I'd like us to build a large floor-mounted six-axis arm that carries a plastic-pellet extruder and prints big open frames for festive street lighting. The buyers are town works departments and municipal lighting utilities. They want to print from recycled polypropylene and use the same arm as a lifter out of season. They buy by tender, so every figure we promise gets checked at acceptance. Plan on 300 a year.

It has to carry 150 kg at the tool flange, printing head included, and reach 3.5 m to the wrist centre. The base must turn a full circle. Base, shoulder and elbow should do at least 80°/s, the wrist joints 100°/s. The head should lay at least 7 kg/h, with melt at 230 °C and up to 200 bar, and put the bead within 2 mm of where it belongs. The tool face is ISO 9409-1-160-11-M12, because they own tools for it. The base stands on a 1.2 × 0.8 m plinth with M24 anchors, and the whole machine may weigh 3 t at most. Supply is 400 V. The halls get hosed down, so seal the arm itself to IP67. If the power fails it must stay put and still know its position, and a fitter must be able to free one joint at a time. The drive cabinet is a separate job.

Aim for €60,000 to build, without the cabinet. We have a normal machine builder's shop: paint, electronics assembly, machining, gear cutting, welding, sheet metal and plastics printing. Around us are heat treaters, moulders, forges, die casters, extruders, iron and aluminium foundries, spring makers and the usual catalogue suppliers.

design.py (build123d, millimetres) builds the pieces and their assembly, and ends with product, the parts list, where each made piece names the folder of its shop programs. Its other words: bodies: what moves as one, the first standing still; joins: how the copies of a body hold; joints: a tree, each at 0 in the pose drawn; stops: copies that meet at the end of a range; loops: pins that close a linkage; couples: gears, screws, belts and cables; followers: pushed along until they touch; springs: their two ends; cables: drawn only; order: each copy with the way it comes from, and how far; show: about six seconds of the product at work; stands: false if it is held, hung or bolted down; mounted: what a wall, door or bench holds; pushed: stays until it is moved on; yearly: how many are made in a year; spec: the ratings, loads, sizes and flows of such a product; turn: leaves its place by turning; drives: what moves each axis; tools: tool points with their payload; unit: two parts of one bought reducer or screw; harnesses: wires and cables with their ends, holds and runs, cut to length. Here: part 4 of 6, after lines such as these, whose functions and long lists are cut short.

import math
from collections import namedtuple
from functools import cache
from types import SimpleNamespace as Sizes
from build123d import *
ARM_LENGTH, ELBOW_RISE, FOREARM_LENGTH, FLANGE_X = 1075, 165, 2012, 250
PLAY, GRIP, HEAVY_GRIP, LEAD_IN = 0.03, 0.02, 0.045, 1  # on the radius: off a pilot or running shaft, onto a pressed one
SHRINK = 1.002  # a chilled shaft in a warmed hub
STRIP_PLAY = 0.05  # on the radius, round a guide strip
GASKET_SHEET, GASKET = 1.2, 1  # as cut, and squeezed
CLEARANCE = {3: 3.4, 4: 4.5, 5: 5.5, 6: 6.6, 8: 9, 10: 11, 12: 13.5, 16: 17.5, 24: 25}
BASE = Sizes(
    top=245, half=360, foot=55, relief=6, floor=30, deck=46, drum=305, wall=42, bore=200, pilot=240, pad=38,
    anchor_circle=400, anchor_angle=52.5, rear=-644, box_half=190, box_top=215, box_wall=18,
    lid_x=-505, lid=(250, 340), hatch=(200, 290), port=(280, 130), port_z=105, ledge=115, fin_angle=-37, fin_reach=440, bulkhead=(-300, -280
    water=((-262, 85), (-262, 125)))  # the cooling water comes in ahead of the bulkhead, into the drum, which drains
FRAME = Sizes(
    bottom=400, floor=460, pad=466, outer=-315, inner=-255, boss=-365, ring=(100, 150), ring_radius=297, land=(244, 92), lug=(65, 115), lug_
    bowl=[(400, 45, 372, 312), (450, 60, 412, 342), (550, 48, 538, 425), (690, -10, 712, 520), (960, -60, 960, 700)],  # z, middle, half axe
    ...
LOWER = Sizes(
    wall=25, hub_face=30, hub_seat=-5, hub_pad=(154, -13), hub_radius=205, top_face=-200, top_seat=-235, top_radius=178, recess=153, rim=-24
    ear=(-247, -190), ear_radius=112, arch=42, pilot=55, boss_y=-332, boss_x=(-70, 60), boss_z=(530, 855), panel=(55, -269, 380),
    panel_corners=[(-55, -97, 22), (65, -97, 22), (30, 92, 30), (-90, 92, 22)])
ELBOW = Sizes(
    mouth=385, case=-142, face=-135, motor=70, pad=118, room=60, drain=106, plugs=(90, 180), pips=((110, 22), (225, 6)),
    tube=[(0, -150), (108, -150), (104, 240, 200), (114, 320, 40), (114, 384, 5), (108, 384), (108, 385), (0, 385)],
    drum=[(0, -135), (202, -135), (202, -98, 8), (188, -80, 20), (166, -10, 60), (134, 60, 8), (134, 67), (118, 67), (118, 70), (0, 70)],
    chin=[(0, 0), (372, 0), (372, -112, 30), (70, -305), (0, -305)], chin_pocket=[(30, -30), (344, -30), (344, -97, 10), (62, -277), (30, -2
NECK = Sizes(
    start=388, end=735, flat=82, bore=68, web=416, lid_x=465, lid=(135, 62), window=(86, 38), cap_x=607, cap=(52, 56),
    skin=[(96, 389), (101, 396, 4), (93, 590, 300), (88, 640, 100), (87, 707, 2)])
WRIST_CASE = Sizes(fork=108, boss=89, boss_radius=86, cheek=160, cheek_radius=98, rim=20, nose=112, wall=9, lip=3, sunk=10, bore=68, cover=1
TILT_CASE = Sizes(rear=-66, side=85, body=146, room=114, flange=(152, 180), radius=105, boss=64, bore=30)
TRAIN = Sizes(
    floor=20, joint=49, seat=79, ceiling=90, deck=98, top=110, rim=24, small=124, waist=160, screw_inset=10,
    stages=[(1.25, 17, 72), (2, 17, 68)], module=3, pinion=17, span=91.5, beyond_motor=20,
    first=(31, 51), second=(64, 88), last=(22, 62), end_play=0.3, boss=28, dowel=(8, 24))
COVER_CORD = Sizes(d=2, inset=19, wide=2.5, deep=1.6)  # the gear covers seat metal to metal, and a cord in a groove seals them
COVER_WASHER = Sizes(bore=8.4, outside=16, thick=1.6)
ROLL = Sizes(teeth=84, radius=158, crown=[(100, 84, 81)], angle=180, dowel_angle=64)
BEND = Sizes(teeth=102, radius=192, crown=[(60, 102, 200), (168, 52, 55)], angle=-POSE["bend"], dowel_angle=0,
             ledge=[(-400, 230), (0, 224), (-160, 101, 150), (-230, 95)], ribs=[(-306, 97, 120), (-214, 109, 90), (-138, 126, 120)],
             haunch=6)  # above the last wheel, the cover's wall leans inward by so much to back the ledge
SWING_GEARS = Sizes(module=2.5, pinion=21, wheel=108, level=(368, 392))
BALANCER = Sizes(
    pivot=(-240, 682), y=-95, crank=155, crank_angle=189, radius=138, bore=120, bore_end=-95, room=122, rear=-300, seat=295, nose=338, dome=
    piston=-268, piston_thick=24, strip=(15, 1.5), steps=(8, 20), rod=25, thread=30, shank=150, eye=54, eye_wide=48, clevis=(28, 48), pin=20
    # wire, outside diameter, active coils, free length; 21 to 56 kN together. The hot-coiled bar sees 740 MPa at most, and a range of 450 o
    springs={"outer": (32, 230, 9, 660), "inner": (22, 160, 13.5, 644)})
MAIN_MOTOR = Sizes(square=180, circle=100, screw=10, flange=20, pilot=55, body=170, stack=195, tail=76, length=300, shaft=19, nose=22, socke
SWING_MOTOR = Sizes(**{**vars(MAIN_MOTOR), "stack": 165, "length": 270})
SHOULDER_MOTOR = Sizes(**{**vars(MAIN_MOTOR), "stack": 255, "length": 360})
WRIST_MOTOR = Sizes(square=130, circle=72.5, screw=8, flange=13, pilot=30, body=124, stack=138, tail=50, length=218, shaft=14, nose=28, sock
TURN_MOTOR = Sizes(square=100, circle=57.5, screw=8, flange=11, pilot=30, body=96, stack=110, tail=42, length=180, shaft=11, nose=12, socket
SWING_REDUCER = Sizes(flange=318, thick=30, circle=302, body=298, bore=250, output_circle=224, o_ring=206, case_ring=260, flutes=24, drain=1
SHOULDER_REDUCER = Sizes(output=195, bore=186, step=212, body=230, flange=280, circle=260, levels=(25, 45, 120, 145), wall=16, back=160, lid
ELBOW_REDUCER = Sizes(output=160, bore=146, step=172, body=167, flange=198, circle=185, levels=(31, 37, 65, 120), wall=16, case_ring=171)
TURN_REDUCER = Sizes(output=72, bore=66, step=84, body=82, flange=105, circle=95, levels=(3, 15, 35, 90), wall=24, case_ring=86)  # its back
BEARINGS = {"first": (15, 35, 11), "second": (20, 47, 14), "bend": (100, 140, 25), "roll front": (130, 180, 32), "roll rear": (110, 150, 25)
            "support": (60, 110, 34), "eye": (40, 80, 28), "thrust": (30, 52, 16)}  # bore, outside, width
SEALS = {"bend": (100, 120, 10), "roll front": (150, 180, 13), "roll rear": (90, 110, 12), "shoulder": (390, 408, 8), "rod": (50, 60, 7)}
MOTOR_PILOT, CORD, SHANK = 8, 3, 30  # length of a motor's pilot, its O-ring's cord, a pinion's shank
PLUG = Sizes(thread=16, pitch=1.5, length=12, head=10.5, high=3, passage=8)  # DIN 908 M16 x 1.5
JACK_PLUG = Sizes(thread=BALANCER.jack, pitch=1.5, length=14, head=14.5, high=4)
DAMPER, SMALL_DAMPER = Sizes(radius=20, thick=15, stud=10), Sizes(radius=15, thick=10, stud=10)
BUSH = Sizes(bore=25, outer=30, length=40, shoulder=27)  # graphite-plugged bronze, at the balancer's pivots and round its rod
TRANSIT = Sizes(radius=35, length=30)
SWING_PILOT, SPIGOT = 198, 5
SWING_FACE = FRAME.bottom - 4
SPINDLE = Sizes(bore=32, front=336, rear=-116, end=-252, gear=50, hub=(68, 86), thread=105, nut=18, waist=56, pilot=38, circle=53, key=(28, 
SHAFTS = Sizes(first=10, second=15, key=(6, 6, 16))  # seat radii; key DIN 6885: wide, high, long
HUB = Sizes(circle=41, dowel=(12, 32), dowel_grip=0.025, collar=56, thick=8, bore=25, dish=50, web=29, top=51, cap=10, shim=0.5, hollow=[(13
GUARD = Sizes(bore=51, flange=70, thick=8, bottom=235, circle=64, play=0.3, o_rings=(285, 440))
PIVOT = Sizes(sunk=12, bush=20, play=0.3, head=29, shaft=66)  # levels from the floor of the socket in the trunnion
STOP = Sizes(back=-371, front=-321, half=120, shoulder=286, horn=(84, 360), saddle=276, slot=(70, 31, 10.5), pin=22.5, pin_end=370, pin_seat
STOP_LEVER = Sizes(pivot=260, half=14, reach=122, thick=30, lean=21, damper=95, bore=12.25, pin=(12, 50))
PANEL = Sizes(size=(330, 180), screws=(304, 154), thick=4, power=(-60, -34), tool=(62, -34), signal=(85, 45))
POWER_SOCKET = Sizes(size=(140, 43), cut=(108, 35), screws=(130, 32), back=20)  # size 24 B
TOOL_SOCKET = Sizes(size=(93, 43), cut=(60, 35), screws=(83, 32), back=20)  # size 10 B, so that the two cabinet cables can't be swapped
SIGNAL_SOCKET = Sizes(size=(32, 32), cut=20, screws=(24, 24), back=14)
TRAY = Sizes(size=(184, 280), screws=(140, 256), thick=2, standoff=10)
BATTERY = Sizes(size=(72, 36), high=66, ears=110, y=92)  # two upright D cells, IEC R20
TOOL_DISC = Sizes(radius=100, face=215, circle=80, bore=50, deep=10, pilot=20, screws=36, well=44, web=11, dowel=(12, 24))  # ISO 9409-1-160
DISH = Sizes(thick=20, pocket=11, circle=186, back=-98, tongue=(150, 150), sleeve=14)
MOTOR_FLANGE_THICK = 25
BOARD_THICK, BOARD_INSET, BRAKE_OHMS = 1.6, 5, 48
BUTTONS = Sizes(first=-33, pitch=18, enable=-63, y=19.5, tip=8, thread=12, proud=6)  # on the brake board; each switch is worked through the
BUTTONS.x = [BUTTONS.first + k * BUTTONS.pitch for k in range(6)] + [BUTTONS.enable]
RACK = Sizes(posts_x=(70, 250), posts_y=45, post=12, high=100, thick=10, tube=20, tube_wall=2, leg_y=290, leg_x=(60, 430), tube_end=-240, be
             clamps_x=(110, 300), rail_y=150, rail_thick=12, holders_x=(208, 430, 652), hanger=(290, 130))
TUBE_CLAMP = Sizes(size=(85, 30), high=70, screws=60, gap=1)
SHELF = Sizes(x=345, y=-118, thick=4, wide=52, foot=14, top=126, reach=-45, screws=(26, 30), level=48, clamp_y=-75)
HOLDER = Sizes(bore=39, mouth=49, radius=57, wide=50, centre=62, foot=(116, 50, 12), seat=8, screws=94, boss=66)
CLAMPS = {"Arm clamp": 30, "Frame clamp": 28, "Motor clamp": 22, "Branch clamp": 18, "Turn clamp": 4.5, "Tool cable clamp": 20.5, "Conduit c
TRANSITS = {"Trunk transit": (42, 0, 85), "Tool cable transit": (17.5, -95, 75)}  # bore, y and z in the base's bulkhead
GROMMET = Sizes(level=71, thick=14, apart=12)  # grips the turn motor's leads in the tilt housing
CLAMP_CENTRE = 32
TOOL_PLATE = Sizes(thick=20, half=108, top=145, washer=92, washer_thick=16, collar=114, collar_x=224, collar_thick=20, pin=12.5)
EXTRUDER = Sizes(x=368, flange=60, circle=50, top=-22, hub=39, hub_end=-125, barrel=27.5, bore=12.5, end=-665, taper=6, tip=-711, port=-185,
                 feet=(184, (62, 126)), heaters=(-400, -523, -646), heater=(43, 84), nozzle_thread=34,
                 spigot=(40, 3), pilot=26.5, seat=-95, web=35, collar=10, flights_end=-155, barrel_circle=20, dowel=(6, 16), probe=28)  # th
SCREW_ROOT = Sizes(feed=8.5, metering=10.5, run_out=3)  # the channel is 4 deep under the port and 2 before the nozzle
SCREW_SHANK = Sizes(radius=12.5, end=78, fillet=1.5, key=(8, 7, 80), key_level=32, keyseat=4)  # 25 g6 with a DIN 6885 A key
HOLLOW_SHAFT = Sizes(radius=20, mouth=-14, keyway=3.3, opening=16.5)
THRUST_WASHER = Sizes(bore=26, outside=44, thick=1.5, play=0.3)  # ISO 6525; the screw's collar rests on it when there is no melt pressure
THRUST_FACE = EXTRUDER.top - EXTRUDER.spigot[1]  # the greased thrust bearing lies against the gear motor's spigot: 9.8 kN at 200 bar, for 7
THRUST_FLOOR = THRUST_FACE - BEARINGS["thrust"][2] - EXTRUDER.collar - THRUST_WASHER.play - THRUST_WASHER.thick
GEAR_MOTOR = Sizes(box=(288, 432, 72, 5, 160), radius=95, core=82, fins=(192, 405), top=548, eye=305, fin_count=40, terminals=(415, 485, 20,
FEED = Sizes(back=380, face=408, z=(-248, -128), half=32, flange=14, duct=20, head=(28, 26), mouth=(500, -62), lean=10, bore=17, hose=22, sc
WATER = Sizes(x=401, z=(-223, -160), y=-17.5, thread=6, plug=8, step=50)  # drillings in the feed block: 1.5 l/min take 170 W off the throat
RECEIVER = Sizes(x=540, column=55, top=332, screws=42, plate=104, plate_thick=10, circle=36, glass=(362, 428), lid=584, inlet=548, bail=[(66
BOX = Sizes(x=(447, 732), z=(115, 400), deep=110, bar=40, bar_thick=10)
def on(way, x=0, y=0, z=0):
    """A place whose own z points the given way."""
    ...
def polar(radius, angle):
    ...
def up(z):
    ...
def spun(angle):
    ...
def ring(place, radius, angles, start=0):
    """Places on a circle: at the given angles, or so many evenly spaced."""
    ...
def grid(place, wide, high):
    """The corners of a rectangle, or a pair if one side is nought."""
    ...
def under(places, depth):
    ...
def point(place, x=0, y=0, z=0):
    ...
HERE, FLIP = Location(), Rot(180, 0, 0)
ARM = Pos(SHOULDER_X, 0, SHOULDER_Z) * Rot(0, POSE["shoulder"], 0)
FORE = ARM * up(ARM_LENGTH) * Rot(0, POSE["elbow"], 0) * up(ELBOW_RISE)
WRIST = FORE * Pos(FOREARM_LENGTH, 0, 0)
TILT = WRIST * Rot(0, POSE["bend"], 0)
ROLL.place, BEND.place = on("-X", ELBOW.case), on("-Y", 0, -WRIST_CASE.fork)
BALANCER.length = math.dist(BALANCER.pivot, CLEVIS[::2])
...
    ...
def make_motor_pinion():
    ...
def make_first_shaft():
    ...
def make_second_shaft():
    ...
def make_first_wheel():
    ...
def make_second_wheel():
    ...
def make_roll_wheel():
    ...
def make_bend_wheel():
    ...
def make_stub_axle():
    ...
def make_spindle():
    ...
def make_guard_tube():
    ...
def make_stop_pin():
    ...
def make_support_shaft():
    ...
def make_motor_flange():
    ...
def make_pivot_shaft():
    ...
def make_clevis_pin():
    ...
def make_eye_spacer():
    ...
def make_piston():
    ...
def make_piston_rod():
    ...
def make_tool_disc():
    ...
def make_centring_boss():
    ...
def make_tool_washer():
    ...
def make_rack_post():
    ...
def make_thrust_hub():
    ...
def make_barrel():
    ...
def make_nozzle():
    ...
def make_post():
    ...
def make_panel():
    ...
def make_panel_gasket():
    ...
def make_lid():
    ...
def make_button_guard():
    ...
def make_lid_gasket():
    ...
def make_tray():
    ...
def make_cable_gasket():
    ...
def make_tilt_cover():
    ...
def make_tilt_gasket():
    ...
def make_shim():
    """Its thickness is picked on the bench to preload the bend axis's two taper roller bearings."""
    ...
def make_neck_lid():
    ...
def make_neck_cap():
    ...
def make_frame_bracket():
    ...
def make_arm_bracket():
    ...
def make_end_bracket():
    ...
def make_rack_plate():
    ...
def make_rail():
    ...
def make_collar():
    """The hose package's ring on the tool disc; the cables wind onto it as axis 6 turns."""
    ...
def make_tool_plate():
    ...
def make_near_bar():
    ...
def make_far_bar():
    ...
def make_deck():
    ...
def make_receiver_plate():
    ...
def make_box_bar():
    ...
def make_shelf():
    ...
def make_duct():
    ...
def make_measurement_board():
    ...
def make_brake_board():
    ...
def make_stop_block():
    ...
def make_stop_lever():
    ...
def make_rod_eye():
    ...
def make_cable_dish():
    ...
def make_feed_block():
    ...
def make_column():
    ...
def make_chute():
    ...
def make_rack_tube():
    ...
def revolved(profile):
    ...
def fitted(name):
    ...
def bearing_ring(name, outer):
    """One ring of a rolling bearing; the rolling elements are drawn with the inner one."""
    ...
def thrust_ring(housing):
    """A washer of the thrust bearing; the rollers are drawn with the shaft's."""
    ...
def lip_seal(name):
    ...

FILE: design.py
def sealing_cap(bore, wide):
    return revolved([(0, 0), (bore + 0.15, 0), (bore + 0.15, wide), (bore - 2, wide), (bore - 2, 2), (0, 2)])


@cache
def dowel(d, length):
    return revolved(sleeve(0, d / 2, 0, length, d / 10))


@cache
def o_ring(pilot):
    with BuildPart() as piece:
        Torus(pilot - 0.8 * CORD + CORD / 2, CORD / 2)
    return piece.part


def cover_cord(train):
    line = up(TRAIN.joint + COVER_CORD.deep - COVER_CORD.d / 2) * cord_line(train)
    with BuildPart() as cord:
        with BuildSketch(Plane(line @ 0, x_dir=(0, 0, 1), z_dir=line % 0)):
            Circle(COVER_CORD.d / 2)
        sweep(path=line)
    return cord.part


@cache
def cover_washer():
    return revolved(sleeve(COVER_WASHER.bore / 2, COVER_WASHER.outside / 2, 0, COVER_WASHER.thick))


@cache
def key(wide, high, long):
    with BuildPart() as piece:
        slab(oblong(long, wide, wide / 2), 0, high)
    return piece.part


@cache
def oil_plug():
    return screw_plug(PLUG)


def screw_plug(p):
    with BuildPart() as plug:
        turned(stepped(-p.length, (p.thread / 2, 0), (p.head, p.high)))
        slab(regular(6, p.thread / 4), -4, p.high, mode=CUT)
    return plug.part


def set_screw(size, length):
    with BuildPart() as piece:
        turned([(0, -length), (0.38 * size, -length), (size / 2, 0.12 * size - length), (size / 2, 0), (0, 0)])
        slab(regular(6, size / 4), -3, 0, mode=CUT)
    return piece.part


@cache
def damper(name):
    d = DAMPER if name == "Damper" else SMALL_DAMPER
    return revolved(stepped(-d.stud, (4, 0), (d.radius, d.thick), edge=1))

@cache
def bush():
    return revolved(sleeve(BUSH.bore + PLAY, BUSH.outer + GRIP, 0, BUSH.length, 0.5))


def guide_strip():
    (wide, thick), outside = BALANCER.strip, BALANCER.bore - STRIP_PLAY
    return revolved(sleeve(outside - thick, outside, -wide / 2, wide / 2))


def transit(name):
    return revolved(sleeve(TRANSITS[name][0] / 2, TRANSIT.radius + 2, -TRANSIT.length / 2, TRANSIT.length / 2, 3))


def grommet():
    with BuildPart() as piece:
        turned(sleeve(0, TILT_CASE.bore + 1, -GROMMET.thick / 2, GROMMET.thick / 2, 2))
        for place in grid(HERE, 0, GROMMET.apart):
            barrel(CLAMPS["Turn clamp"] / 2, -GROMMET.thick, GROMMET.thick, place, CUT)
    return piece.part


def push_in_fitting(size, stud, half_flats, high):
    with BuildPart() as fitting:
        barrel(size / 2, -stud, 0)
        slab(regular(6, half_flats), 0, high - 3)
        barrel(half_flats - 0.5, high - 3, high)
        barrel(1.5 if size < 10 else 2, -stud, high, mode=CUT)
    return fitting.part


def lock_nut():
    bore, face, outer = SPINDLE.thread / 2, 62, 70  # KM 21
    with BuildPart() as nut:
        turned([(bore, 0), (face, 0), (outer, 4), (outer, SPINDLE.nut), (bore, SPINDLE.nut)])
        for angle in range(0, 360, 90):
            slab(oblong(10, 12, at=(outer, 0)), 0, SPINDLE.nut, spun(angle), CUT)
    return nut.part


def clamp_band(bore, centre):
    """A rubber-lined band with two ears, round a bundle along x."""
    slab(oblong(bore + 30, 7, 2), -9, 9, on("+X", z=centre))
    barrel(bore / 2 + 4, -10, 10, on("+X", z=centre))
    for side in (-1, 1):
        barrel(4, centre - 7, centre + 7, Pos(0, side * (bore / 2 + 9.5)))
    barrel(bore / 2, -11, 11, on("+X", z=centre), CUT)


@cache
def clamp(name):
    with BuildPart() as piece:
        turned(stepped(-8, (4, 0), (7, CLAMP_CENTRE)))
        clamp_band(CLAMPS[name], CLAMP_CENTRE)
    return piece.part


def forearm_clamp():
    """Grips the harness in the neck, and keeps water out of the forearm and wrist."""
    with BuildPart() as piece:
        turned(sleeve(CLAMPS["Branch clamp"] / 2, NECK.bore + 1.5, -12, 12, 2), on("+X", z=NECK.bore + 0.5))
        drill("forearm_clamp")
    return piece.part


@cache
def holder():
    h, axis = HOLDER, on("+X", z=HOLDER.centre)
    with BuildPart() as piece:
        slab(oblong(*h.foot[:2], 8), 0, h.foot[2])
        slab(oblong(h.wide - 8, h.foot[1] + 24, 4), 2, h.centre - 20)
        turned([(0, -h.wide / 2), (h.radius - 6, -h.wide / 2), (h.radius, -h.wide / 2 + 8), (h.radius, h.wide / 2 - 8), (h.radius - 6, h.wide / 2), (0, h.wide / 2)], axis)
        slab(oblong(2 * h.radius + 14, 26, 4), -14, 14, axis)  # hinge and latch
        for lean in (-30, 0, 30):
            barrel(11, -16, 0, clip_on(HERE, lean))
        turned([(0, -h.wide / 2), (h.mouth, -h.wide / 2), (h.bore, -3), (h.bore, 3), (h.mouth, h.wide / 2), (0, h.wide / 2)], axis, CUT)
        drill("holder")
    return piece.part


@cache
def tube_clamp():
    with BuildPart() as piece:
        slab(oblong(*TUBE_CLAMP.size, 8), 0, (TUBE_CLAMP.high - TUBE_CLAMP.gap) / 2)
        barrel(RACK.tube, -20, 20, on("+Y", z=TUBE_CLAMP.high / 2), CUT)
        for place in grid(HERE, TUBE_CLAMP.screws, 0):
            barrel(CLEARANCE[10] / 2, 0, TUBE_CLAMP.high, place, CUT)
    return piece.part


def tube_plug():
    return revolved(stepped(-12, (RACK.tube - RACK.tube_wall + 0.3, 0), (RACK.tube, 5), edge=1))


def power_socket(s):
    with BuildPart() as piece:
        slab(oblong(*s.size, 3), 0, 4)
        slab(oblong(s.cut[0] + 5, s.size[1], 5), 4, 29)
        slab(oblong(s.cut[0] - 1, s.cut[1] - 1, 2), -s.back, 0)
        slab(oblong(s.cut[0] - 3, s.cut[1] - 1, 2), 12, 29, mode=CUT)
        for place in grid(HERE, *s.screws):
            barrel(CLEARANCE[4] / 2, 0, 4, place, CUT)
    return piece.part


def signal_socket():
    s = SIGNAL_SOCKET
    with BuildPart() as piece:
        slab(oblong(*s.size, 3), 0, 4)
        turned([(0, -s.back), (s.cut / 2 - 0.3, -s.back), (s.cut / 2 - 0.3, 1), (11.5, 1), (11.5, 24), (9, 24), (9, 10), (0, 10)])
        for place in grid(HERE, *s.screws):
            barrel(CLEARANCE[3] / 2, 0, 4, place, CUT)
    return piece.part


@cache
def brake_button():
    reach = point(BUTTONS_AT[0])[2] - point(BOARD_AT["Brake board"])[2] - BUTTONS.tip
    return revolved(stepped(-reach, (2.5, -20), (BUTTONS.thread / 2, 0), (8, 2), (5, BUTTONS.proud)))


@cache
def clinch_nut():
    return revolved([(2, -0.9), (2.7, -0.9), (2.7, 0), (3.95, 0), (3.95, 2), (2, 2)])


def thin_nut():
    with BuildPart() as nut:  # M8
        slab(regular(6, 6.5), 0, 4, spun(30))
        turned([(4, 0), (6.5, 0), (8, 0.9), (8, 3.1), (6.5, 4), (4, 4)], mode=KEEP)
    return nut.part


def battery():
    with BuildPart() as pack:
        slab(oblong(BATTERY.ears, 16, 4), 0, 3)
        slab(oblong(*BATTERY.size, 6), 0, BATTERY.high)
        for place in grid(HERE, BATTERY.ears - 12, 0):
            barrel(CLEARANCE[4] / 2, 0, 3, place, CUT)
    return pack.part


def make_outer_spring():
    return spring("outer")


def make_inner_spring():
    return spring("inner")


SPRING_SEATS = {"outer": 0, "inner": BALANCER.steps[0]}
SPRING_LENGTHS = {which: round(BALANCER.seat - BALANCER.piston - BALANCER.drawn_out - 2 * step, 2) for which, step in SPRING_SEATS.items()}


def spring(which):
    wire, outside, _, _ = BALANCER.springs[which]
    return revolved(sleeve(outside / 2 - wire, outside / 2, 0, SPRING_LENGTHS[which]))


# ================================================================ servo motors: the flange face at z = 0, the shaft toward +z
MOTOR_SIZES = {"Swing": SWING_MOTOR, "Shoulder": SHOULDER_MOTOR, "Main": MAIN_MOTOR, "Wrist": WRIST_MOTOR, "Turn": TURN_MOTOR}


def motor_socket(m):
    return on("+X", m.tail + 8, 0, -m.stack - (16 if m.square < 150 else 70))


def motor_levels(m):
    """Where the winding room ends, and where brake and resolver lie."""
    tail = m.length - m.stack
    return -m.stack + 6, (-m.stack - 0.45 * tail, -m.stack - 6), (-m.length + 8, -m.length + 8 + 0.25 * tail)


@cache
def motor_stator(size):
    m = MOTOR_SIZES[size]
    room, brake, resolver = motor_levels(m)
    groove = m.pilot - 0.8 * CORD
    with BuildPart() as stator:
        slab((oblong(m.square, m.square) & disc(m.circle + m.screw + (m.square > 110) * 2 - (m.square < 110))).face(), -m.flange, 0)
        slab(regular(8, m.body / 2, 6), -m.stack, -m.flange)
        turned([(0, -m.length), (m.tail, -m.length, 8), (m.tail, -m.length + 24), (m.tail - 1, -m.length + 25), (m.tail, -m.length + 26), (m.tail, -m.stack), (0, -m.stack)])
        turned([(0, 0), (m.pilot - PLAY, 0), (m.pilot - PLAY, 2), (groove, 2), (groove, 6), (m.pilot - PLAY, 6), (m.pilot - PLAY, MOTOR_PILOT - 1), (m.pilot - 1, MOTOR_PILOT), (0, MOTOR_PILOT)])
        slab(oblong(*m.plugs, 3), -0.4 * m.plugs[0], 0, motor_socket(m))
        bore = m.shaft + 0.04
        turned([(0, MOTOR_PILOT), (bore, MOTOR_PILOT), (bore, -m.flange), (m.core + 1, -m.flange), (m.core + 1, room), (bore, room), (bore, brake[1]), (m.tail - 7, brake[1]),
                (m.tail - 7, brake[0]), (m.shaft + 2, brake[0]), (m.shaft + 2, resolver[1]), (m.shaft + 14, resolver[1]), (m.shaft + 14, resolver[0]), (0, resolver[0])], mode=CUT)
        for place in ring(HERE, m.circle, 4, 45):
            barrel(CLEARANCE[m.screw] / 2, -m.flange, 0, place, CUT)
    return stator.part


@cache
def motor_rotor(size):
    m = MOTOR_SIZES[size]
    room, _, resolver = motor_levels(m)
    return revolved(stepped(resolver[0] + 1, (m.shaft, room + 0.1), (m.core, -m.flange - 0.1), (m.shaft, m.nose),
                            bore=[(m.socket, m.nose), (m.socket, m.nose - SHANK), (0, m.nose - SHANK), (0, resolver[0] + 1)]))


@cache
def motor_brake(size):
    m = MOTOR_SIZES[size]
    return revolved(sleeve(m.shaft + 0.5, m.tail - 7, *motor_levels(m)[1]))


@cache
def motor_resolver(size):
    m = MOTOR_SIZES[size]
    return revolved(sleeve(m.shaft + 0.5, m.shaft + 14, *motor_levels(m)[2]))


# ================================================================ cycloidal reducers; discs, pins and cranks stay undrawn
def main_bearings(bore, a, b, gap=0):
    """The pair of angular-contact races between a reducer's case and its output."""
    return [(bore - gap + rise, z + step) for z in (a + 12, b - 12) for rise, step in ((0, -7), (4, -3), (4, 3), (0, 7))]


def swing_case():
    r, top = SWING_REDUCER, SWING_FACE - 8
    with BuildPart() as case:
        turned([(BASE.bore + 5, BASE.top - 6), (BASE.pilot - 1, BASE.top - 6), (BASE.pilot - PLAY, BASE.top - 5), (BASE.pilot - PLAY, BASE.top),
                *face_groove(r.case_ring, BASE.top), (r.flange, BASE.top), (r.flange, SWING_CASE_TOP),
                (r.body, SWING_CASE_TOP), (r.body, top, 8), (r.bore, top), *main_bearings(r.bore, BASE.top + 12, top)[::-1], (r.bore, BASE.top + 10), (BASE.bore + 5, BASE.top + 10)])
        add([place * Solid.make_cylinder(26, top - SWING_CASE_TOP + 2) for place in ring(up(SWING_CASE_TOP), r.body + 12, r.flutes, 7.5)], mode=CUT)
        drill("swing_case")
    return case.part


def face_groove(radius, level, side=1):
    """An O-ring's groove in a flange face, outward along the radius."""
    return [(radius - 2, level), (radius - 2, level + side * 0.8 * CORD), (radius + 2, level + side * 0.8 * CORD), (radius + 2, level)]


def face_ring(radius):
    with BuildPart() as piece:
        Torus(radius, CORD / 2)
    return piece.part


def swing_output():
    r, low = SWING_REDUCER, SWING_GEARS.level[0] - 4
    with BuildPart() as output:
        turned([(FRAME.bore, BASE.top + 12), (r.bore - 0.05, BASE.top + 12), *main_bearings(r.bore, BASE.top + 12, SWING_FACE - 8, 0.05), (r.bore - 0.05, SWING_FACE),
                *face_groove(r.o_ring, SWING_FACE, -1)[::-1], (SWING_PILOT - PLAY, SWING_FACE), (SWING_PILOT - PLAY, SWING_FACE + SPIGOT - 1), (SWING_PILOT - 1, SWING_FACE + SPIGOT),
                (SWING_PILOT - 5, SWING_FACE + SPIGOT), (SWING_PILOT - 5, low), (80, low), (80, low - 50), (FRAME.bore, low - 50)])
        drill("swing_output")
    return output.part


def centre_gear():
    low, high = SWING_GEARS.level
    with BuildPart() as gear:
        slab(toothed(SWING_GEARS.module, SWING_GEARS.wheel), low, high)
        barrel(79.95, low - 53.9, low)
        barrel(FRAME.bore + 4, low - 60, high, mode=CUT)
    return gear.part


def shoulder_case():
    r, (a, b, c, d) = SHOULDER_REDUCER, SHOULDER_REDUCER.levels
    with BuildPart() as case:
        turned([(r.bore, a), (r.step, a, 2), (r.step, b), (r.body - PLAY, b, 3), (r.body - PLAY, c), (r.flange, c), (r.flange, d, 3), *face_groove(r.case_ring, d, -1)[::-1], (r.back, d),
                (r.back, d - r.wall), (r.bore, d - r.wall), *main_bearings(r.bore, a, d - 34)[::-1]])
        drill("shoulder_case")
    return case.part


def flanged_case(r, name, back):
    a, b, c, d = r.levels
    with BuildPart() as case:
        turned([(r.bore, a), (r.step, a), (r.step, b), (r.flange, b, 2), (r.flange, c), *face_groove(r.case_ring, c, -1)[::-1], (r.body - PLAY, c), (r.body - PLAY, d, 2), (back, d), (back, d - r.wall),
                (r.bore, d - r.wall), *main_bearings(r.bore, a, d - r.wall - 2)[::-1]])
        drill(name)
    return case.part


def reducer_output(r, name, pilot, gear, races_end, o_rings=()):
    a, _, _, d = r.levels
    end = d - r.wall - 2
    with BuildPart() as output:
        turned([(0, -SPIGOT), (pilot - 1, -SPIGOT), (pilot - PLAY, 1 - SPIGOT), (pilot - PLAY, 0), *(corner for radius in o_rings for corner in face_groove(radius, 0)),
                (r.output, 0), (r.output, a - 1), (r.bore - 0.05, a - 1), *main_bearings(r.bore, a, d - races_end, 0.05), (r.bore - 0.05, end), (gear + 0.5, end), (gear + 0.5, d - 45), (0, d - 45)])
        drill(name)
    return output.part


def input_gear(m, radius, reach):
    """A reducer's own input gear, shrunk into its motor's shaft."""
    return revolved(stepped(m.nose - SHANK + 1, (m.socket * SHRINK, m.nose), (radius - 3, reach - 24), (radius, reach)))


# ================================================================ the extruder's bought units
def gear_motor():
    g, (back, front, half, low, high) = GEAR_MOTOR, GEAR_MOTOR.box
    pitch = 360 / g.fin_count
    fins = outline([polar(radius, pitch * (k + share)) for k in range(g.fin_count) for radius, share in ((g.core, -0.25), (g.radius, -0.12), (g.radius, 0.12), (g.core, 0.25))])
    with BuildPart() as case:
        slab(oblong(front - back, 2 * half, 14, ((front + back) / 2, 0)), low, high, edge=4)
        for side in (-1, 1):
            slab(oblong(42, 92, 6, (side * 85, sum(EXTRUDER.feet[1]) / 2)), back, FLANGE_X + TOOL_PLATE.thick + 28, on("+X"))
            for x in range(back + 34, front - 12, 16):  # ribs
                slab(oblong(5, 8, at=(x, side * half)), low + 8, 46)
        for seat in SCREWS["Gear motor screw"].seats:
            barrel(12, -28, 0, seat)
        turned(stepped(THRUST_FACE, (EXTRUDER.spigot[0] - 0.01, EXTRUDER.top + 1)), BARREL_AT)
        turned([(0, EXTRUDER.top), (EXTRUDER.flange, EXTRUDER.top), (EXTRUDER.flange, EXTRUDER.top + 14), (40, EXTRUDER.top + 14), (42, high - 2), (78, high - 2), (84, high + 12),
                (g.radius, high + 20, 4), (g.radius, g.fins[0]), (0, g.fins[0])], BARREL_AT)
        slab(fins, *g.fins, BARREL_AT)
        turned([(0, g.fins[1]), (g.radius + 2, g.fins[1]), (g.radius + 1, g.fins[1] + 30, 60), (g.radius - 3, g.fins[1] + 60, 60), (g.radius - 3, g.top, 6), (g.core - 10, g.top),
                (g.core - 10, g.top - 4), (0, g.top - 4)], BARREL_AT)  # fan cowl
        for z, lip in ((g.fins[1], 4), (g.top - 12, -1)):  # its rolled lips
            turned(sleeve(g.core, g.radius + lip, z, z + 5, 1), BARREL_AT)
        for angle in range(0, 360, 90):  # its screws
            add(BARREL_AT * spun(angle) * on("+X", g.radius - 0.5, 0, g.fins[1] + 35) * dome(5, 3))
        for angle in (-130.5, -67.5):  # bridges between the fins, where feet would be tapped in
            for z in (200, 225, 255, 280):
                slab(oblong(16, 14, at=(g.radius - 9, 0)), z, z + 8, BARREL_AT * spun(angle))
        x0, x1, y0, y1, z0, z1 = g.terminals
        slab(oblong(y1 - y0, z1 - z0, 10, ((y0 + y1) / 2, (z0 + z1) / 2)), x0, x1, on("+X"), edge=4)
        add([place * dome(5, 3) for place in grid(on("+X", x1, (y0 + y1) / 2, (z0 + z1) / 2), y1 - y0 - 22, z1 - z0 - 22)])  # its lid's screws
        for angle in range(0, 360, 30):  # ribs round the neck
            slab(oblong(14, 5, at=(45, 0)), EXTRUDER.top + 13, low + 1, BARREL_AT * spun(angle))
        barrel(9, g.core - 2, g.radius + 1, BARREL_AT * on("+X", z=g.eye))
        with Locations(BARREL_AT * on("-Y", g.radius + 13, 0, g.eye)):  # lifting eye
            Torus(13, 4)
        opening, floor, seat = HOLLOW_SHAFT.opening, HOLLOW_SHAFT.mouth - 1, HOLLOW_SHAFT.radius + 0.05
        turned([(0, THRUST_FACE), (opening, THRUST_FACE), (opening, floor), (seat, floor), (seat, 30), (50.5, 30), (50.5, 60), (seat, 60), (seat, 100), (0, 100)], BARREL_AT, CUT)
        drill("gear_motor")
    return case.part


def gear_motor_shaft():
    h, shank, bottom = HOLLOW_SHAFT, SCREW_SHANK, SCREW_SHANK.end + 2
    with BuildPart() as shaft:
        turned(stepped(h.mouth, (h.radius, 30.1), (50, 59.9), (h.radius, 99)))
        turned(register(shank.radius, bottom - h.mouth), on("-Z", z=h.mouth), CUT)
        slab(oblong(2 * h.keyway, shank.key[0], at=(shank.radius, 0)), h.mouth, bottom, mode=CUT)
    return shaft.part


def terminal_box():
    with BuildPart() as box:
        slab(oblong(100, 74, 6, (0, 47)), GEAR_MOTOR.box[1], GEAR_MOTOR.box[1] + 34, on("+X"))
        slab(oblong(104, 78, 8, (0, 47)), GEAR_MOTOR.box[1] + 34, GEAR_MOTOR.box[1] + 48, on("+X"), edge=3)
        add([place * dome(4, 2) for place in grid(on("+X", GEAR_MOTOR.box[1] + 48, 0, 47), 84, 58)])  # lid screws
    return box.part


def extruder_screw():
    e, root, shank, lead = EXTRUDER, SCREW_ROOT, SCREW_SHANK, 25
    start, end, collar = NOZZLE_TOP + 20, e.flights_end, THRUST_FACE - BEARINGS["thrust"][2]
    seat, rim, fit = BEARINGS["thrust"][0] / 2, BEARINGS["thrust"][1] / 2 - 0.5, shank.radius - 0.01
    with BuildPart() as worm:
        turned([(0, start - 12), (root.metering, start - 2), (root.metering, start + 130), (root.feed, end - 170), (root.feed, end, root.run_out), (e.bore - 0.1, end),
                (e.bore - 0.1, collar - e.collar), (rim, collar - e.collar), (rim, collar), (seat, collar), (seat, e.top),
                (fit, e.top, shank.fillet), (fit, shank.end - LEAD_IN), (fit - LEAD_IN, shank.end), (0, shank.end)])
        flight = Solid.sweep(Plane.XZ * outline([(6, 0), (e.bore - 0.15, 1), (e.bore - 0.15, 3.5), (6, 4.5)]), Wire([Edge.make_helix(lead, lead, 9)]), is_frenet=True)
        for k in range(int((end - start) / lead)):
            add(up(start + k * lead) * flight)
        add(SCREW_KEY_AT * key(*shank.key), mode=CUT)
    return worm.part


SCREW_KEY_AT = on("+X", SCREW_SHANK.radius - SCREW_SHANK.keyseat, 0, SCREW_SHANK.key_level) * spun(90)


@cache
def heater():
    radius, high = EXTRUDER.heater
    with BuildPart() as band:
        turned(sleeve(EXTRUDER.barrel, radius, 0, high, 1.5))
        for side in (-1, 1):  # clamping bars and their screws
            barrel(5, 4, high - 4, spun(-115) * Pos(radius + 2, side * 10))
        for z in (22, high - 22):
            barrel(3.5, -22, 20, spun(-115) * on("+Y", radius + 3, 0, z))
        slab(oblong(30, 36, 3), radius - 5, radius + 22, HEATER_BOX_AT)
        for place in grid(HEATER_BOX_AT * up(radius + 22), 0, 24) + [spun(-60) * on("+X", radius - 0.3, 0, z) for z in (10, high - 10)]:  # lid screws and rivets
            add(place * dome(3, 1.5))
        barrel(4.5, -2, radius, PROBE_AT, CUT)
    return band.part


def receiver():
    r, foot = RECEIVER, RECEIVER.top + RECEIVER.plate_thick
    low, high = r.glass
    with BuildPart() as wire:
        with BuildLine() as path:
            FilletPolyline(*((x, side * 7, z) for side in (1, -1) for x, z in r.bail[::side]), radius=3)
        with BuildSketch(Plane(path.line @ 0, z_dir=path.line % 0)):
            Circle(1.2)
        sweep(path=path.line)
    with BuildPart() as body:
        turned([(12.5, foot), (45, foot), (45, low), (35, low)])
        turned([(35, high), (48, high), (48, high + 10), (74, high + 46), (74, high + 52), (56, high + 58), (56, r.lid - 18), (61, r.lid - 18), (61, r.lid), (54, r.lid), (54, high + 50)])
        for place in ring(HERE, 43.5, 4, 20):  # tie rods
            barrel(2.5, low - 2, high + 2, place)
        barrel(14, 0, 75, INLET_AT)
        barrel(19, 58, 68, INLET_AT)  # hose clip
        barrel(12, 0, 76, INLET_AT, CUT)
        barrel(53.5, high + 60, r.lid, mode=CUT)
        for angle in (15, 165):  # lid catches
            slab(oblong(10, 14, 2, (61, 0)), r.lid - 62, r.lid - 2, spun(angle))
            barrel(4, -10, 10, spun(angle) * on("+Y", 66, 0, r.lid - 44))
            add(spun(angle) * up(r.lid) * wire.part)
        slab(oblong(10, 20, 3, (47, 0)), low + 12, high - 14, spun(20))  # bracket for a sensor
        drill("receiver")
    return body.part


def receiver_lid():
    with BuildPart() as lid:
        turned([(54, 0), (67, 0), (67, 8), (60, 11), (58, 46, 8), (0, 46), (0, 43), (55, 43, 5)])
        add([place * Solid.make_cylinder(8, 14) for place in ring(up(34), 64.5, 12)], mode=CUT)  # finger notches
    return lid.part


def junction_box():
    (a, b), (low, high), back = BOX.x, BOX.z, FAR_Y + BOX.bar_thick
    face = lambda inset: oblong(b - a - 2 * inset, high - low - 2 * inset, 8, ((a + b) / 2, (low + high) / 2))
    with BuildPart() as box:
        across(face(0), back, back + BOX.deep - 18)
        across(face(-2), back + BOX.deep - 18, back + BOX.deep, edge=3)
        across(face(2), back + 10, back + BOX.deep - 2, CUT)
        drill("junction_box")
    return box.part


def knocker():
    with BuildPart() as solenoid:
        barrel(4, -8, 0)
        slab(oblong(70, 22, 3, (-24, 0)), 0, 20)
        barrel(7, 0, 68, on("-X", z=10))
    return solenoid.part


def corrugated(bore, radius, start, end, pitch, cuff):
    """A ribbed hose with a plain cuff at each end."""
    ribs = [(r, z + pitch * share) for z in range(start + cuff, end - cuff - pitch, pitch) for r, share in ((radius, 0), (radius - 3, 0.3), (radius - 3, 0.5), (radius, 0.8))]
    return revolved([(bore, start), (radius, start), *ribs, (radius, end), (bore, end)])


# ================================================================ the assembly
def motors(*names):
    return [LINKS[MOTORS[name][1]] * MOTORS[name][2] for name in names]


def shafts(which, level=0):
    """A shaft of the roll train and its twin in the bend train."""
    return [link * t.place * Pos(*getattr(t, which), level) * spun(getattr(t, f"{which}_angle")) for link, t in ((FORE, ROLL), (WRIST, BEND))]


def shaft_bearings(which):
    return [place * up(level) for place in shafts(which) for level in (TRAIN.floor - BEARINGS[which][2], TRAIN.ceiling)]


def clamped(name):
    return [LINKS[body] * foot * clamp(name) for body, foot in CLAMP_FEET[name]]


def damped(name):
    return [LINKS[body] * place * damper(name) for body, place in DAMPERS[name]]


ROLL_AT, BEND_AT, ALONG_ARM = FORE * ROLL.place, WRIST * BEND.place, FORE * on("+X")
FORK_SIDES = [BEND_AT, WRIST * STUB_AT]
SWING_PINION_ANGLE = -meshing((0, 0), SWING_GEARS.wheel, 0, SWING_GEARS.at, SWING_GEARS.pinion)
SQUEEZED = 0.3 * CORD  # an O-ring's middle lies so far inside its groove
SUPPORT_BEARING_AT = ARM * on("+Y", 0, LOWER.ear[0])
EYE_BEARING_AT = CYLINDER * EYE_AT * up(-BEARINGS["eye"][2] / 2)
EXTRUDER_AT = TILT * BARREL_AT
SHOULDER_REACH, ELBOW_REACH, TURN_REACH = 43 + MOTOR_FLANGE_THICK, 43 + ELBOW.motor - LOWER.top_face - ELBOW_REDUCER.levels[3], 43

if __name__ == "__main__":
    assembly = Compound(children=[
        FLOOR * make_base(),  # Base-1
        FLOOR * swing_case(),  # Swing reducer case-1
        FLOOR * up(BASE.top + SQUEEZED) * face_ring(SWING_REDUCER.case_ring),  # Swing O-ring-1
        FLOOR * make_stop_block(),  # Stop block-1
        FLOOR * STOP_DOWEL_AT * up(-STOP.dowel[1] / 2) * dowel(*STOP.dowel),  # Stop dowel-1
        FLOOR * LEVER_ENDS[0] * up(-STOP_LEVER.thick / 2) * make_stop_lever(),  # Stop lever-1
        FLOOR * LEVER_PIVOT * up(-STOP_LEVER.pin[1] / 2) * dowel(*STOP_LEVER.pin),  # Lever pin-1

        *damped("Damper"),  # Damper
        *damped("Small damper"),  # Small damper
        FLOOR * TRANSIT_AT["Trunk transit"] * transit("Trunk transit"),  # Trunk transit-1
        FLOOR * TRANSIT_AT["Tool cable transit"] * transit("Tool cable transit"),  # Tool cable transit-1
        FLOOR * POST_AT * make_post(),  # Zero post-1
        FLOOR * PANEL_AT * make_panel(),  # Connector plate-1
        FLOOR * PANEL_AT * up(-GASKET) * make_panel_gasket(),  # Connector plate gasket-1
        FLOOR * PANEL_FACE * Pos(*PANEL.power) * power_socket(POWER_SOCKET),  # Power socket-1
        FLOOR * PANEL_FACE * Pos(*PANEL.tool) * power_socket(TOOL_SOCKET),  # Tool socket-1
        *[FLOOR * place * push_in_fitting(14, 20, 8.5, 10) for place in COUPLINGS_AT],  # Water coupling
        FLOOR * PANEL_FACE * Pos(*PANEL.signal) * signal_socket(),  # Signal socket-1
        FLOOR * TRAY_AT * make_tray(),  # Board tray-1
        *[FLOOR * seat * revolved(sleeve(1.5, 2.1, 0, TRAY.standoff)) for seat in under(SCREWS["Board screw"].seats, BOARD_THICK + TRAY.standoff)],  # Standoff
        FLOOR * BOARD_AT["Measurement board"] * make_measurement_board(),  # Measurement board-1
        FLOOR * BOARD_AT["Brake board"] * make_brake_board(),  # Brake board-1
        FLOOR * TRAY_AT * Pos(0, BATTERY.y, TRAY.thick) * battery(),  # Battery-1
        *[FLOOR * seat * FLIP * clinch_nut() for seat in BATTERY_NUTS],  # Clinch nut
        FLOOR * LID_AT * make_lid(),  # Board lid-1
        *[FLOOR * place * brake_button() for place in BUTTONS_AT],  # Brake button
        FLOOR * BUTTON_ROW * make_button_guard(),  # Button guard-1
        FLOOR * LID_AT * up(-GASKET) * make_lid_gasket(),  # Board lid gasket-1
        HERE * swing_output(),  # Swing reducer output-1
        HERE * centre_gear(),  # Swing centre gear-1
        HERE * make_frame(),  # Frame-1
        up(SWING_FACE - SQUEEZED) * face_ring(SWING_REDUCER.o_ring),  # Frame O-ring-1
        HERE * make_guard_tube(),  # Guard tube-1
        *[up(z) * o_ring(FRAME.bore) for z in GUARD.o_rings],  # Guard O-ring
        STOP_PIN_AT * make_stop_pin(),  # Stop pin-1
        on("-Z", *SWING_GEARS.at, FRAME.pad) * spun(SWING_PINION_ANGLE) * make_swing_pinion(),  # Swing pinion-1
        *[place * motor_stator("Swing") for place in motors("Swing")],  # Swing motor stator
        *[place * motor_rotor("Swing") for place in motors("Swing")],  # Swing motor rotor
        *[place * motor_brake("Swing") for place in motors("Swing")],  # Swing motor brake
        *[place * motor_resolver("Swing") for place in motors("Swing")],  # Swing motor resolver
        *[place * motor_stator("Shoulder") for place in motors("Shoulder")],  # Shoulder motor stator
        *[place * motor_rotor("Shoulder") for place in motors("Shoulder")],  # Shoulder motor rotor
        *[place * motor_brake("Shoulder") for place in motors("Shoulder")],  # Shoulder motor brake
        *[place * motor_resolver("Shoulder") for place in motors("Shoulder")],  # Shoulder motor resolver
        *[place * motor_stator("Main") for place in motors("Elbow")],  # Main motor stator
        *[place * motor_rotor("Main") for place in motors("Elbow")],  # Main motor rotor
        *[place * motor_brake("Main") for place in motors("Elbow")],  # Main motor brake
        *[place * motor_resolver("Main") for place in motors("Elbow")],  # Main motor resolver
        *[place * motor_stator("Wrist") for place in motors("Roll", "Bend")],  # Wrist motor stator
        *[place * motor_rotor("Wrist") for place in motors("Roll", "Bend")],  # Wrist motor rotor
        *[place * motor_brake("Wrist") for place in motors("Roll", "Bend")],  # Wrist motor brake
        *[place * motor_resolver("Wrist") for place in motors("Roll", "Bend")],  # Wrist motor resolver
        *[place * motor_stator("Turn") for place in motors("Turn")],  # Turn motor stator
        *[place * motor_rotor("Turn") for place in motors("Turn")],  # Turn motor rotor
        *[place * motor_brake("Turn") for place in motors("Turn")],  # Turn motor brake
        *[place * motor_resolver("Turn") for place in motors("Turn")],  # Turn motor resolver
        *[place * up(MOTOR_PILOT / 2) * o_ring(MAIN_MOTOR.pilot) for place in motors("Swing", "Shoulder", "Elbow")],  # Main motor O-ring
        *[place * up(MOTOR_PILOT / 2) * o_ring(WRIST_MOTOR.pilot) for place in motors("Roll", "Bend", "Turn")],  # Wrist motor O-ring
        SHOULDER_CASE * shoulder_case(),  # Shoulder reducer case-1
        ARM * SHOULDER_OUT * reducer_output(SHOULDER_REDUCER, "shoulder_output", LOWER.pilot, 20, 34, SHOULDER_REDUCER.o_rings),  # Shoulder reducer output-1
        ARM * SHOULDER_OUT * up(SQUEEZED) * face_ring(SHOULDER_REDUCER.o_rings[0]),  # Inner hub O-ring-1
        ARM * SHOULDER_OUT * up(SQUEEZED) * face_ring(SHOULDER_REDUCER.o_rings[1]),  # Outer hub O-ring-1
        SHOULDER_CASE * up(SHOULDER_REDUCER.levels[0] + 0.5) * FLIP * lip_seal("shoulder"),  # Shoulder seal-1
        motors("Shoulder")[0] * input_gear(MAIN_MOTOR, 20, SHOULDER_REACH),  # Shoulder input gear-1
        MOTOR_FLANGE_AT * up(-SQUEEZED) * face_ring(SHOULDER_REDUCER.case_ring),  # Shoulder O-ring-1
        MOTOR_FLANGE_AT * make_motor_flange(),  # Motor flange-1
        SUPPORT_AT * make_support_shaft(),  # Support shaft-1
        SUPPORT_BEARING_AT * bearing_ring("support", False),  # Support bearing inner-1
        SUPPORT_BEARING_AT * bearing_ring("support", True),  # Support bearing outer-1
        CYLINDER * on("+X") * make_balancer_housing(),  # Balancer housing-1
        CYLINDER * CAP_AT * make_balancer_cap(),  # Balancer cap-1
        CYLINDER * on("-X", BALANCER.nose - SEALS["rod"][2] - 1) * bush(),  # Guide ring-1
        CYLINDER * on("+X", BALANCER.nose - SEALS["rod"][2] - 1) * lip_seal("rod"),  # Rod wiper-1
        CYLINDER * JACK_AT * screw_plug(JACK_PLUG),  # Jack plug-1
        *[CYLINDER * place * make_pivot_shaft() for place in PIVOTS],  # Pivot shaft
        *[CYLINDER * place * up(PIVOT.bush) * bush() for place in PIVOTS],  # Pivot bush
        CYLINDER * PISTON_AT * make_piston(),  # Piston-1
        CYLINDER * PISTON_AT * up(-BALANCER.piston_thick / 2) * guide_strip(),  # Piston guide band-1
        CYLINDER * PISTON_AT * make_piston_rod(),  # Piston rod-1
        CYLINDER * PISTON_AT * make_outer_spring(),  # Outer spring-1
        CYLINDER * PISTON_AT * up(SPRING_SEATS["inner"]) * make_inner_spring(),  # Inner spring-1
        CYLINDER * EYE_AT * make_rod_eye(),  # Rod eye-1
        EYE_BEARING_AT * bearing_ring("eye", False),  # Eye bearing inner-1
        EYE_BEARING_AT * bearing_ring("eye", True),  # Eye bearing outer-1
        ARM * CLEVIS_PIN_AT * up(CLEVIS_SEAT) * make_eye_spacer(),  # Eye spacer-1
        ARM * CLEVIS_PIN_AT * make_clevis_pin(),  # Clevis pin-1
        ARM * make_lower_arm(),  # Lower arm-1
        ARM * DISH_AT * make_cable_dish(),  # Cable dish-1
        *[ARM * seat * revolved(sleeve(4.2, DISH.sleeve / 2 + HEAVY_GRIP, -DISH.thick, 0)) for seat in SCREWS["Dish screw"].seats],  # Dish sleeve
        ARM * ELBOW_OUT * reducer_output(ELBOW_REDUCER, "elbow_output", LOWER.pilot - 10, 18, 18),  # Elbow reducer output-1
        FORE * ELBOW_CASE * flanged_case(ELBOW_REDUCER, "elbow_case", 110),  # Elbow reducer case-1
        FORE * ELBOW_CASE * up(ELBOW_REDUCER.levels[2] - SQUEEZED) * face_ring(ELBOW_REDUCER.case_ring),  # Elbow O-ring-1
        motors("Elbow")[0] * input_gear(MAIN_MOTOR, 18, ELBOW_REACH),  # Elbow input gear-1
        FORE * make_elbow_housing(),  # Elbow housing-1
        ALONG_ARM * make_spindle(),  # Roll spindle-1
        ALONG_ARM * up(SPINDLE.front) * bearing_ring("roll front", False),  # Front roll bearing inner-1
        ALONG_ARM * up(SPINDLE.front) * bearing_ring("roll front", True),  # Front roll bearing outer-1
        ALONG_ARM * up(SPINDLE.rear) * FLIP * bearing_ring("roll rear", False),  # Rear roll bearing inner-1
        ALONG_ARM * up(SPINDLE.rear) * FLIP * bearing_ring("roll rear", True),  # Rear roll bearing outer-1
        ALONG_ARM * up(ELBOW.mouth) * FLIP * lip_seal("roll front"),  # Front roll seal-1
        ROLL_AT * up(TRAIN.top - 4) * FLIP * lip_seal("roll rear"),  # Rear roll seal-1
        ROLL_AT * spun(ROLL.angle) * make_roll_wheel(),  # Roll wheel-1
        ALONG_ARM * key_seat("spindle") * key(*SPINDLE.key),  # Spindle key-1
        FORE * on("-X", NUT_FACE) * lock_nut(),  # Lock nut-1
        ROLL_AT * cover_cord(ROLL),  # Roll cover seal-1
        ROLL_AT * make_roll_cover(),  # Roll cover-1
        *[place * make_motor_pinion() for place in shafts("motor")],  # Motor pinion
        *[place * make_first_wheel() for place in shafts("first")],  # First wheel
        *[place * make_first_shaft() for place in shafts("first")],  # First pinion shaft
        *[place * make_second_wheel() for place in shafts("second")],  # Second wheel
        *[place * make_second_shaft() for place in shafts("second")],  # Second pinion shaft
        *[place * key_seat(f"{which}_shaft") * key(*SHAFTS.key) for which in ("first", "second") for place in shafts(which)],  # Wheel key
        *[place * bearing_ring("first", False) for place in shaft_bearings("first")],  # First bearing inner
        *[place * bearing_ring("first", True) for place in shaft_bearings("first")],  # First bearing outer
        *[place * bearing_ring("second", False) for place in shaft_bearings("second")],  # Second bearing inner
        *[place * bearing_ring("second", True) for place in shaft_bearings("second")],  # Second bearing outer
        FORE * make_neck(),  # Forearm neck-1
        FORE * NECK_LID_AT * make_neck_lid(),  # Neck lid-1
        FORE * NECK_CAP_AT * make_neck_cap(),  # Neck cap-1
        FORE * on("+Y", NECK.cap_x, -NECK.bore - 0.5) * forearm_clamp(),  # Forearm clamp-1
        FORE * make_extension(),  # Forearm extension-1
        *[LINKS[body] * place * up(-DOWEL[1] / 2) * dowel(*DOWEL) for body, place in DOWELS],  # Dowel
        *[FORE * place * up(-TRAIN.dowel[1] / 2) * dowel(*TRAIN.dowel) for pair in zip(ROLL.dowels, BEND.dowels) for place in pair],  # Cover dowel
        *[FORE * seat * cover_washer() for seat in ROLL.washers + BEND.washers],  # Cover washer
        WRIST * make_wrist_housing(),  # Wrist housing-1
        WRIST * on("-X", -165) * sealing_cap(WRIST_CASE.cap, 7),  # Core cap-1
        BEND_AT * cover_cord(BEND),  # Wrist cover seal-1
        BEND_AT * make_bend_cover(),  # Wrist cover-1
        FORE * CABLE_COVER_AT * up(WRIST_CASE.cheek) * make_cable_gasket(),  # Cable cover gasket-1
        FORE * CABLE_COVER_AT * make_cable_cover(),  # Cable cover-1
        *[side * up(TRAIN.floor - BEARINGS["bend"][2]) * bearing_ring("bend", False) for side in FORK_SIDES],  # Bend bearing inner
        *[side * up(TRAIN.floor - BEARINGS["bend"][2]) * bearing_ring("bend", True) for side in FORK_SIDES],  # Bend bearing outer
        *[side * up(WRIST_CASE.boss + WRIST_CASE.lip - WRIST_CASE.fork) * lip_seal("bend") for side in FORK_SIDES],  # Bend seal
        TILT * BEND.place * make_bend_wheel(),  # Bend wheel-1
        *[TILT * place * up(-HUB.dowel[1] / 2) * dowel(*HUB.dowel) for place in WHEEL_DOWELS],  # Wheel dowel
        TILT * BEND.place * up(HUB.top - LEAD_IN) * FLIP * sealing_cap(HUB.dish, HUB.cap),  # Wheel cap-1
        TILT * STUB_AT * make_stub_axle(),  # Stub axle-1
        TILT * SHIM_AT * make_shim(),  # Preload shim-1
        TILT * make_tilt_housing(),  # Tilt housing-1
        TILT * on("-X", TILT_CASE.rear) * make_tilt_gasket(),  # Tilt cover gasket-1
        TILT * on("-X", TILT_CASE.rear - GASKET) * make_tilt_cover(),  # Tilt cover-1
        TILT * TURN_CASE * flanged_case(TURN_REDUCER, "turn_case", TURN_MOTOR.pilot),  # Turn reducer case-1
        TILT * TURN_CASE * reducer_output(TURN_REDUCER, "turn_output", TOOL_DISC.pilot, 10, TURN_REDUCER.wall + 2),  # Turn reducer output-1
        TILT * TURN_CASE * up(TURN_REDUCER.levels[2] - SQUEEZED) * face_ring(TURN_REDUCER.case_ring),  # Turn O-ring-1
        motors("Turn")[0] * input_gear(TURN_MOTOR, 10, TURN_REACH),  # Turn input gear-1
        TILT * DISC_AT * make_tool_disc(),  # Tool disc-1
        TILT * TOOL_DOWEL_AT * up(-TOOL_DISC.dowel[1] / 2) * dowel(*TOOL_DISC.dowel),  # Tool dowel-1
        *[LINKS[body] * place * oil_plug() for body, place in PLUGS],  # Oil plug
        *clamped("Arm clamp"),  # Arm clamp
        *clamped("Frame clamp"),  # Frame clamp
        *clamped("Motor clamp"),  # Motor clamp
        *clamped("Branch clamp"),  # Branch clamp
        TILT * GROMMET_AT * grommet(),  # Bend grommet-1
        *clamped("Turn clamp"),  # Turn clamp
        *clamped("Tool cable clamp"),  # Tool cable clamp
        *clamped("Conduit clip"),  # Conduit clip
        *clamped("Hose clip"),  # Hose clip
        FRAME_BRACKET_AT * make_frame_bracket(),  # Frame bracket-1
        *[ARM * place * make_arm_bracket() for place in BRACKETS],  # Arm bracket
        *[LINKS[body] * place * holder() for body, places in HOLDERS.items() for place in places],  # Conduit holder
        FORE * make_shelf(),  # Cable shelf-1
        FORE * feet("Arm clamp", 3)[0] * up(-SHELF.thick) * FLIP * thin_nut(),  # Shelf nut-1
        *[FORE * seat * make_rack_post() for seat in under(SCREWS["Rack screw"].seats, RACK.high + RACK.thick) + under(SCREWS["Rail screw"].seats, RACK.high + TUBE_CLAMP.high)],  # Rack post
        FORE * RACK_AT * make_rack_plate(),  # Rack plate-1
        *[FORE * place * half * tube_clamp() for half in (HERE, up(TUBE_CLAMP.high) * FLIP) for place in TUBE_CLAMPS],  # Tube clamp
        FORE * make_rack_tube(),  # Rack tube-1
        *[FORE * up(RACK_TOP + TUBE_CLAMP.high / 2) * end * tube_plug() for end in (on("-Y", RACK.leg_x[1], RACK.tube_end), on("-X", RACK.leg_x[0], RACK.leg_y))],  # Tube plug
        FORE * RAIL_AT * make_rail(),  # Rail-1
        TILT * make_end_bracket(),  # Chain end bracket-1
        TILT * COLLAR_AT * make_collar(),  # Clamp ring-1
        TILT * PLATE_AT * make_centring_boss(),  # Centring boss-1
        TILT * PLATE_AT * make_tool_plate(),  # Tool plate-1
        TILT * PLATE_AT * up(TOOL_PLATE.thick) * make_tool_washer(),  # Clamp disc-1
        TILT * gear_motor(),  # Gear motor-1
        TILT * terminal_box(),  # Terminal box-1
        EXTRUDER_AT * gear_motor_shaft(),  # Gear motor shaft-1
        EXTRUDER_AT * extruder_screw(),  # Extruder screw-1
        EXTRUDER_AT * SCREW_KEY_AT * key(*SCREW_SHANK.key),  # Screw key-1
        EXTRUDER_AT * up(THRUST_FACE) * thrust_ring(False),  # Thrust bearing shaft ring-1
        EXTRUDER_AT * up(THRUST_FACE) * thrust_ring(True),  # Thrust bearing housing ring-1
        EXTRUDER_AT * make_thrust_hub(),  # Thrust hub-1
        EXTRUDER_AT * up(THRUST_FLOOR) * revolved(sleeve(THRUST_WASHER.bore / 2, THRUST_WASHER.outside / 2, 0, THRUST_WASHER.thick)),  # Thrust washer-1
        EXTRUDER_AT * make_barrel(),  # Barrel-1
        EXTRUDER_AT * make_nozzle(),  # Nozzle-1
        *[EXTRUDER_AT * up(z) * heater() for z in EXTRUDER.heaters],  # Heater band
        *[EXTRUDER_AT * up(z) * PROBE_AT * revolved(stepped(-6, (3, 0), (4, 20), (5.5, 28), (2.5, PROBE_LENGTH))) for z in EXTRUDER.heaters],  # Thermocouple
        TILT * BARREL_DOWEL_AT * up(-EXTRUDER.dowel[1] / 2) * dowel(*EXTRUDER.dowel),  # Barrel dowel-1
        TILT * make_feed_block(),  # Feed block-1
        *[TILT * place * push_in_fitting(WATER.thread, 4, 5, 16) for place in WATER_AT],  # Water fitting
        TILT * WATER_PLUG_AT * set_screw(WATER.plug, WATER.plug),  # Water plug-1
        TILT * make_chute(),  # Feed chute-1

        TILT * FEED_HOSE_AT * corrugated(FEED.bore, FEED.hose, *FEED_HOSE, 9, 18),  # Feed hose-1
        TILT * NEAR_BAR_AT * make_near_bar(),  # Near bar-1
        TILT * FAR_BAR_AT * make_far_bar(),  # Far bar-1
        TILT * up(TOOL_PLATE.top) * make_deck(),  # Deck-1
        TILT * RECEIVER_AT * make_column(),  # Feed column-1
        TILT * KNOCKER_AT * knocker(),  # Knocker-1
        TILT * SENSOR_AT * revolved(stepped(-12, (6, 0), (10, 34), edge=1)),  # Level sensor-1
        TILT * RECEIVER_AT * up(RECEIVER.top) * make_receiver_plate(),  # Receiver plate-1
        TILT * RECEIVER_AT * receiver(),  # Receiver-1
        TILT * RECEIVER_AT * revolved(sleeve(36, 40, *RECEIVER.glass)),  # Sight glass-1
        TILT * RECEIVER_AT * up(RECEIVER.lid) * receiver_lid(),  # Receiver lid-1
        *[TILT * place * make_box_bar() for place in BOX_BARS],  # Box bar
        TILT * junction_box(),  # Junction box-1
        TILT * make_duct(),  # Cable tray-1
        *fitted("Swing case screw"),  # Swing case screw
        *fitted("Stop block screw"),  # Stop block screw
        *fitted("Post screw"),  # Post screw
        *fitted("Panel screw"),  # Panel screw
        *fitted("Power socket screw"),  # Power socket screw
        *fitted("Signal socket screw"),  # Signal socket screw
        *fitted("Earth screw"),  # Earth screw
        *fitted("Tray screw"),  # Tray screw
        *fitted("Board screw"),  # Board screw
        *fitted("Battery screw"),  # Battery screw
        *fitted("Lid screw"),  # Lid screw
        *fitted("Button guard screw"),  # Button guard screw
        *fitted("Swing output screw"),  # Swing output screw
        *fitted("Guard screw"),  # Guard screw
        *fitted("Stop pin screw"),  # Stop pin screw
        *fitted("Shaft plug screw"),  # Shaft plug screw
        *fitted("Shoulder case screw"),  # Shoulder case screw
        *fitted("Motor flange screw"),  # Motor flange screw
        *fitted("Frame bracket screw"),  # Frame bracket screw
        *fitted("Balancer cap screw"),  # Balancer cap screw
        *fitted("Pivot screw"),  # Pivot screw
        *fitted("Shoulder output screw"),  # Shoulder output screw
        *fitted("Dish screw"),  # Dish screw
        *fitted("Clevis screw"),  # Clevis screw
        *fitted("Elbow output screw"),  # Elbow output screw
        *fitted("Arm bracket screw"),  # Arm bracket screw
        *fitted("Elbow case screw"),  # Elbow case screw
        *fitted("Roll cover screw"),  # Roll cover screw
        *fitted("Shelf screw"),  # Shelf screw
        *fitted("Rack screw"),  # Rack screw
        *fitted("Tube clamp screw"),  # Tube clamp screw
        *fitted("Rail screw"),  # Rail screw
        *fitted("Neck screw"),  # Neck screw
        *fitted("Neck lid screw"),  # Neck lid screw
        *fitted("Neck cap screw"),  # Neck cap screw
        *fitted("Extension screw"),  # Extension screw
        *fitted("Wrist screw"),  # Wrist screw
        *fitted("Bend cover screw"),  # Bend cover screw
        *fitted("Cable cover screw"),  # Cable cover screw
        *fitted("End bracket screw"),  # End bracket screw
        *fitted("Bend wheel screw"),  # Bend wheel screw
        *fitted("Stub axle screw"),  # Stub axle screw
        *fitted("Turn case screw"),  # Turn case screw
        *fitted("Tilt cover screw"),  # Tilt cover screw
        *fitted("Tool disc screw"),  # Tool disc screw
        *fitted("Collar screw"),  # Collar screw
        *fitted("Tool screw"),  # Tool screw
        *fitted("Gear motor screw"),  # Gear motor screw
        *fitted("Hub screw"),  # Hub screw
        *fitted("Feed block screw"),  # Feed block screw
        *fitted("Chute screw"),  # Chute screw
        *fitted("Barrel screw"),  # Barrel screw
        *fitted("Near bar screw"),  # Near bar screw
        *fitted("Far bar screw"),  # Far bar screw
        *fitted("Column screw"),  # Column screw
        *fitted("Receiver plate screw"),  # Receiver plate screw
        *fitted("Receiver screw"),  # Receiver screw
        *fitted("Box bar screw"),  # Box bar screw
        *fitted("Box screw"),  # Box screw
        *fitted("Duct screw"),  # Duct screw
        *fitted("Swing motor screw"),  # Swing motor screw
        *fitted("Shoulder motor screw"),  # Shoulder motor screw
        *fitted("Elbow motor screw"),  # Elbow motor screw
        *fitted("Roll motor screw"),  # Roll motor screw
        *fitted("Bend motor screw"),  # Bend motor screw
        *fitted("Turn motor screw"),  # Turn motor screw
        *fitted("Frame holder screw"),  # Frame holder screw
        *fitted("Lower arm holder screw"),  # Lower arm holder screw
        *fitted("Elbow holder screw"),  # Elbow holder screw
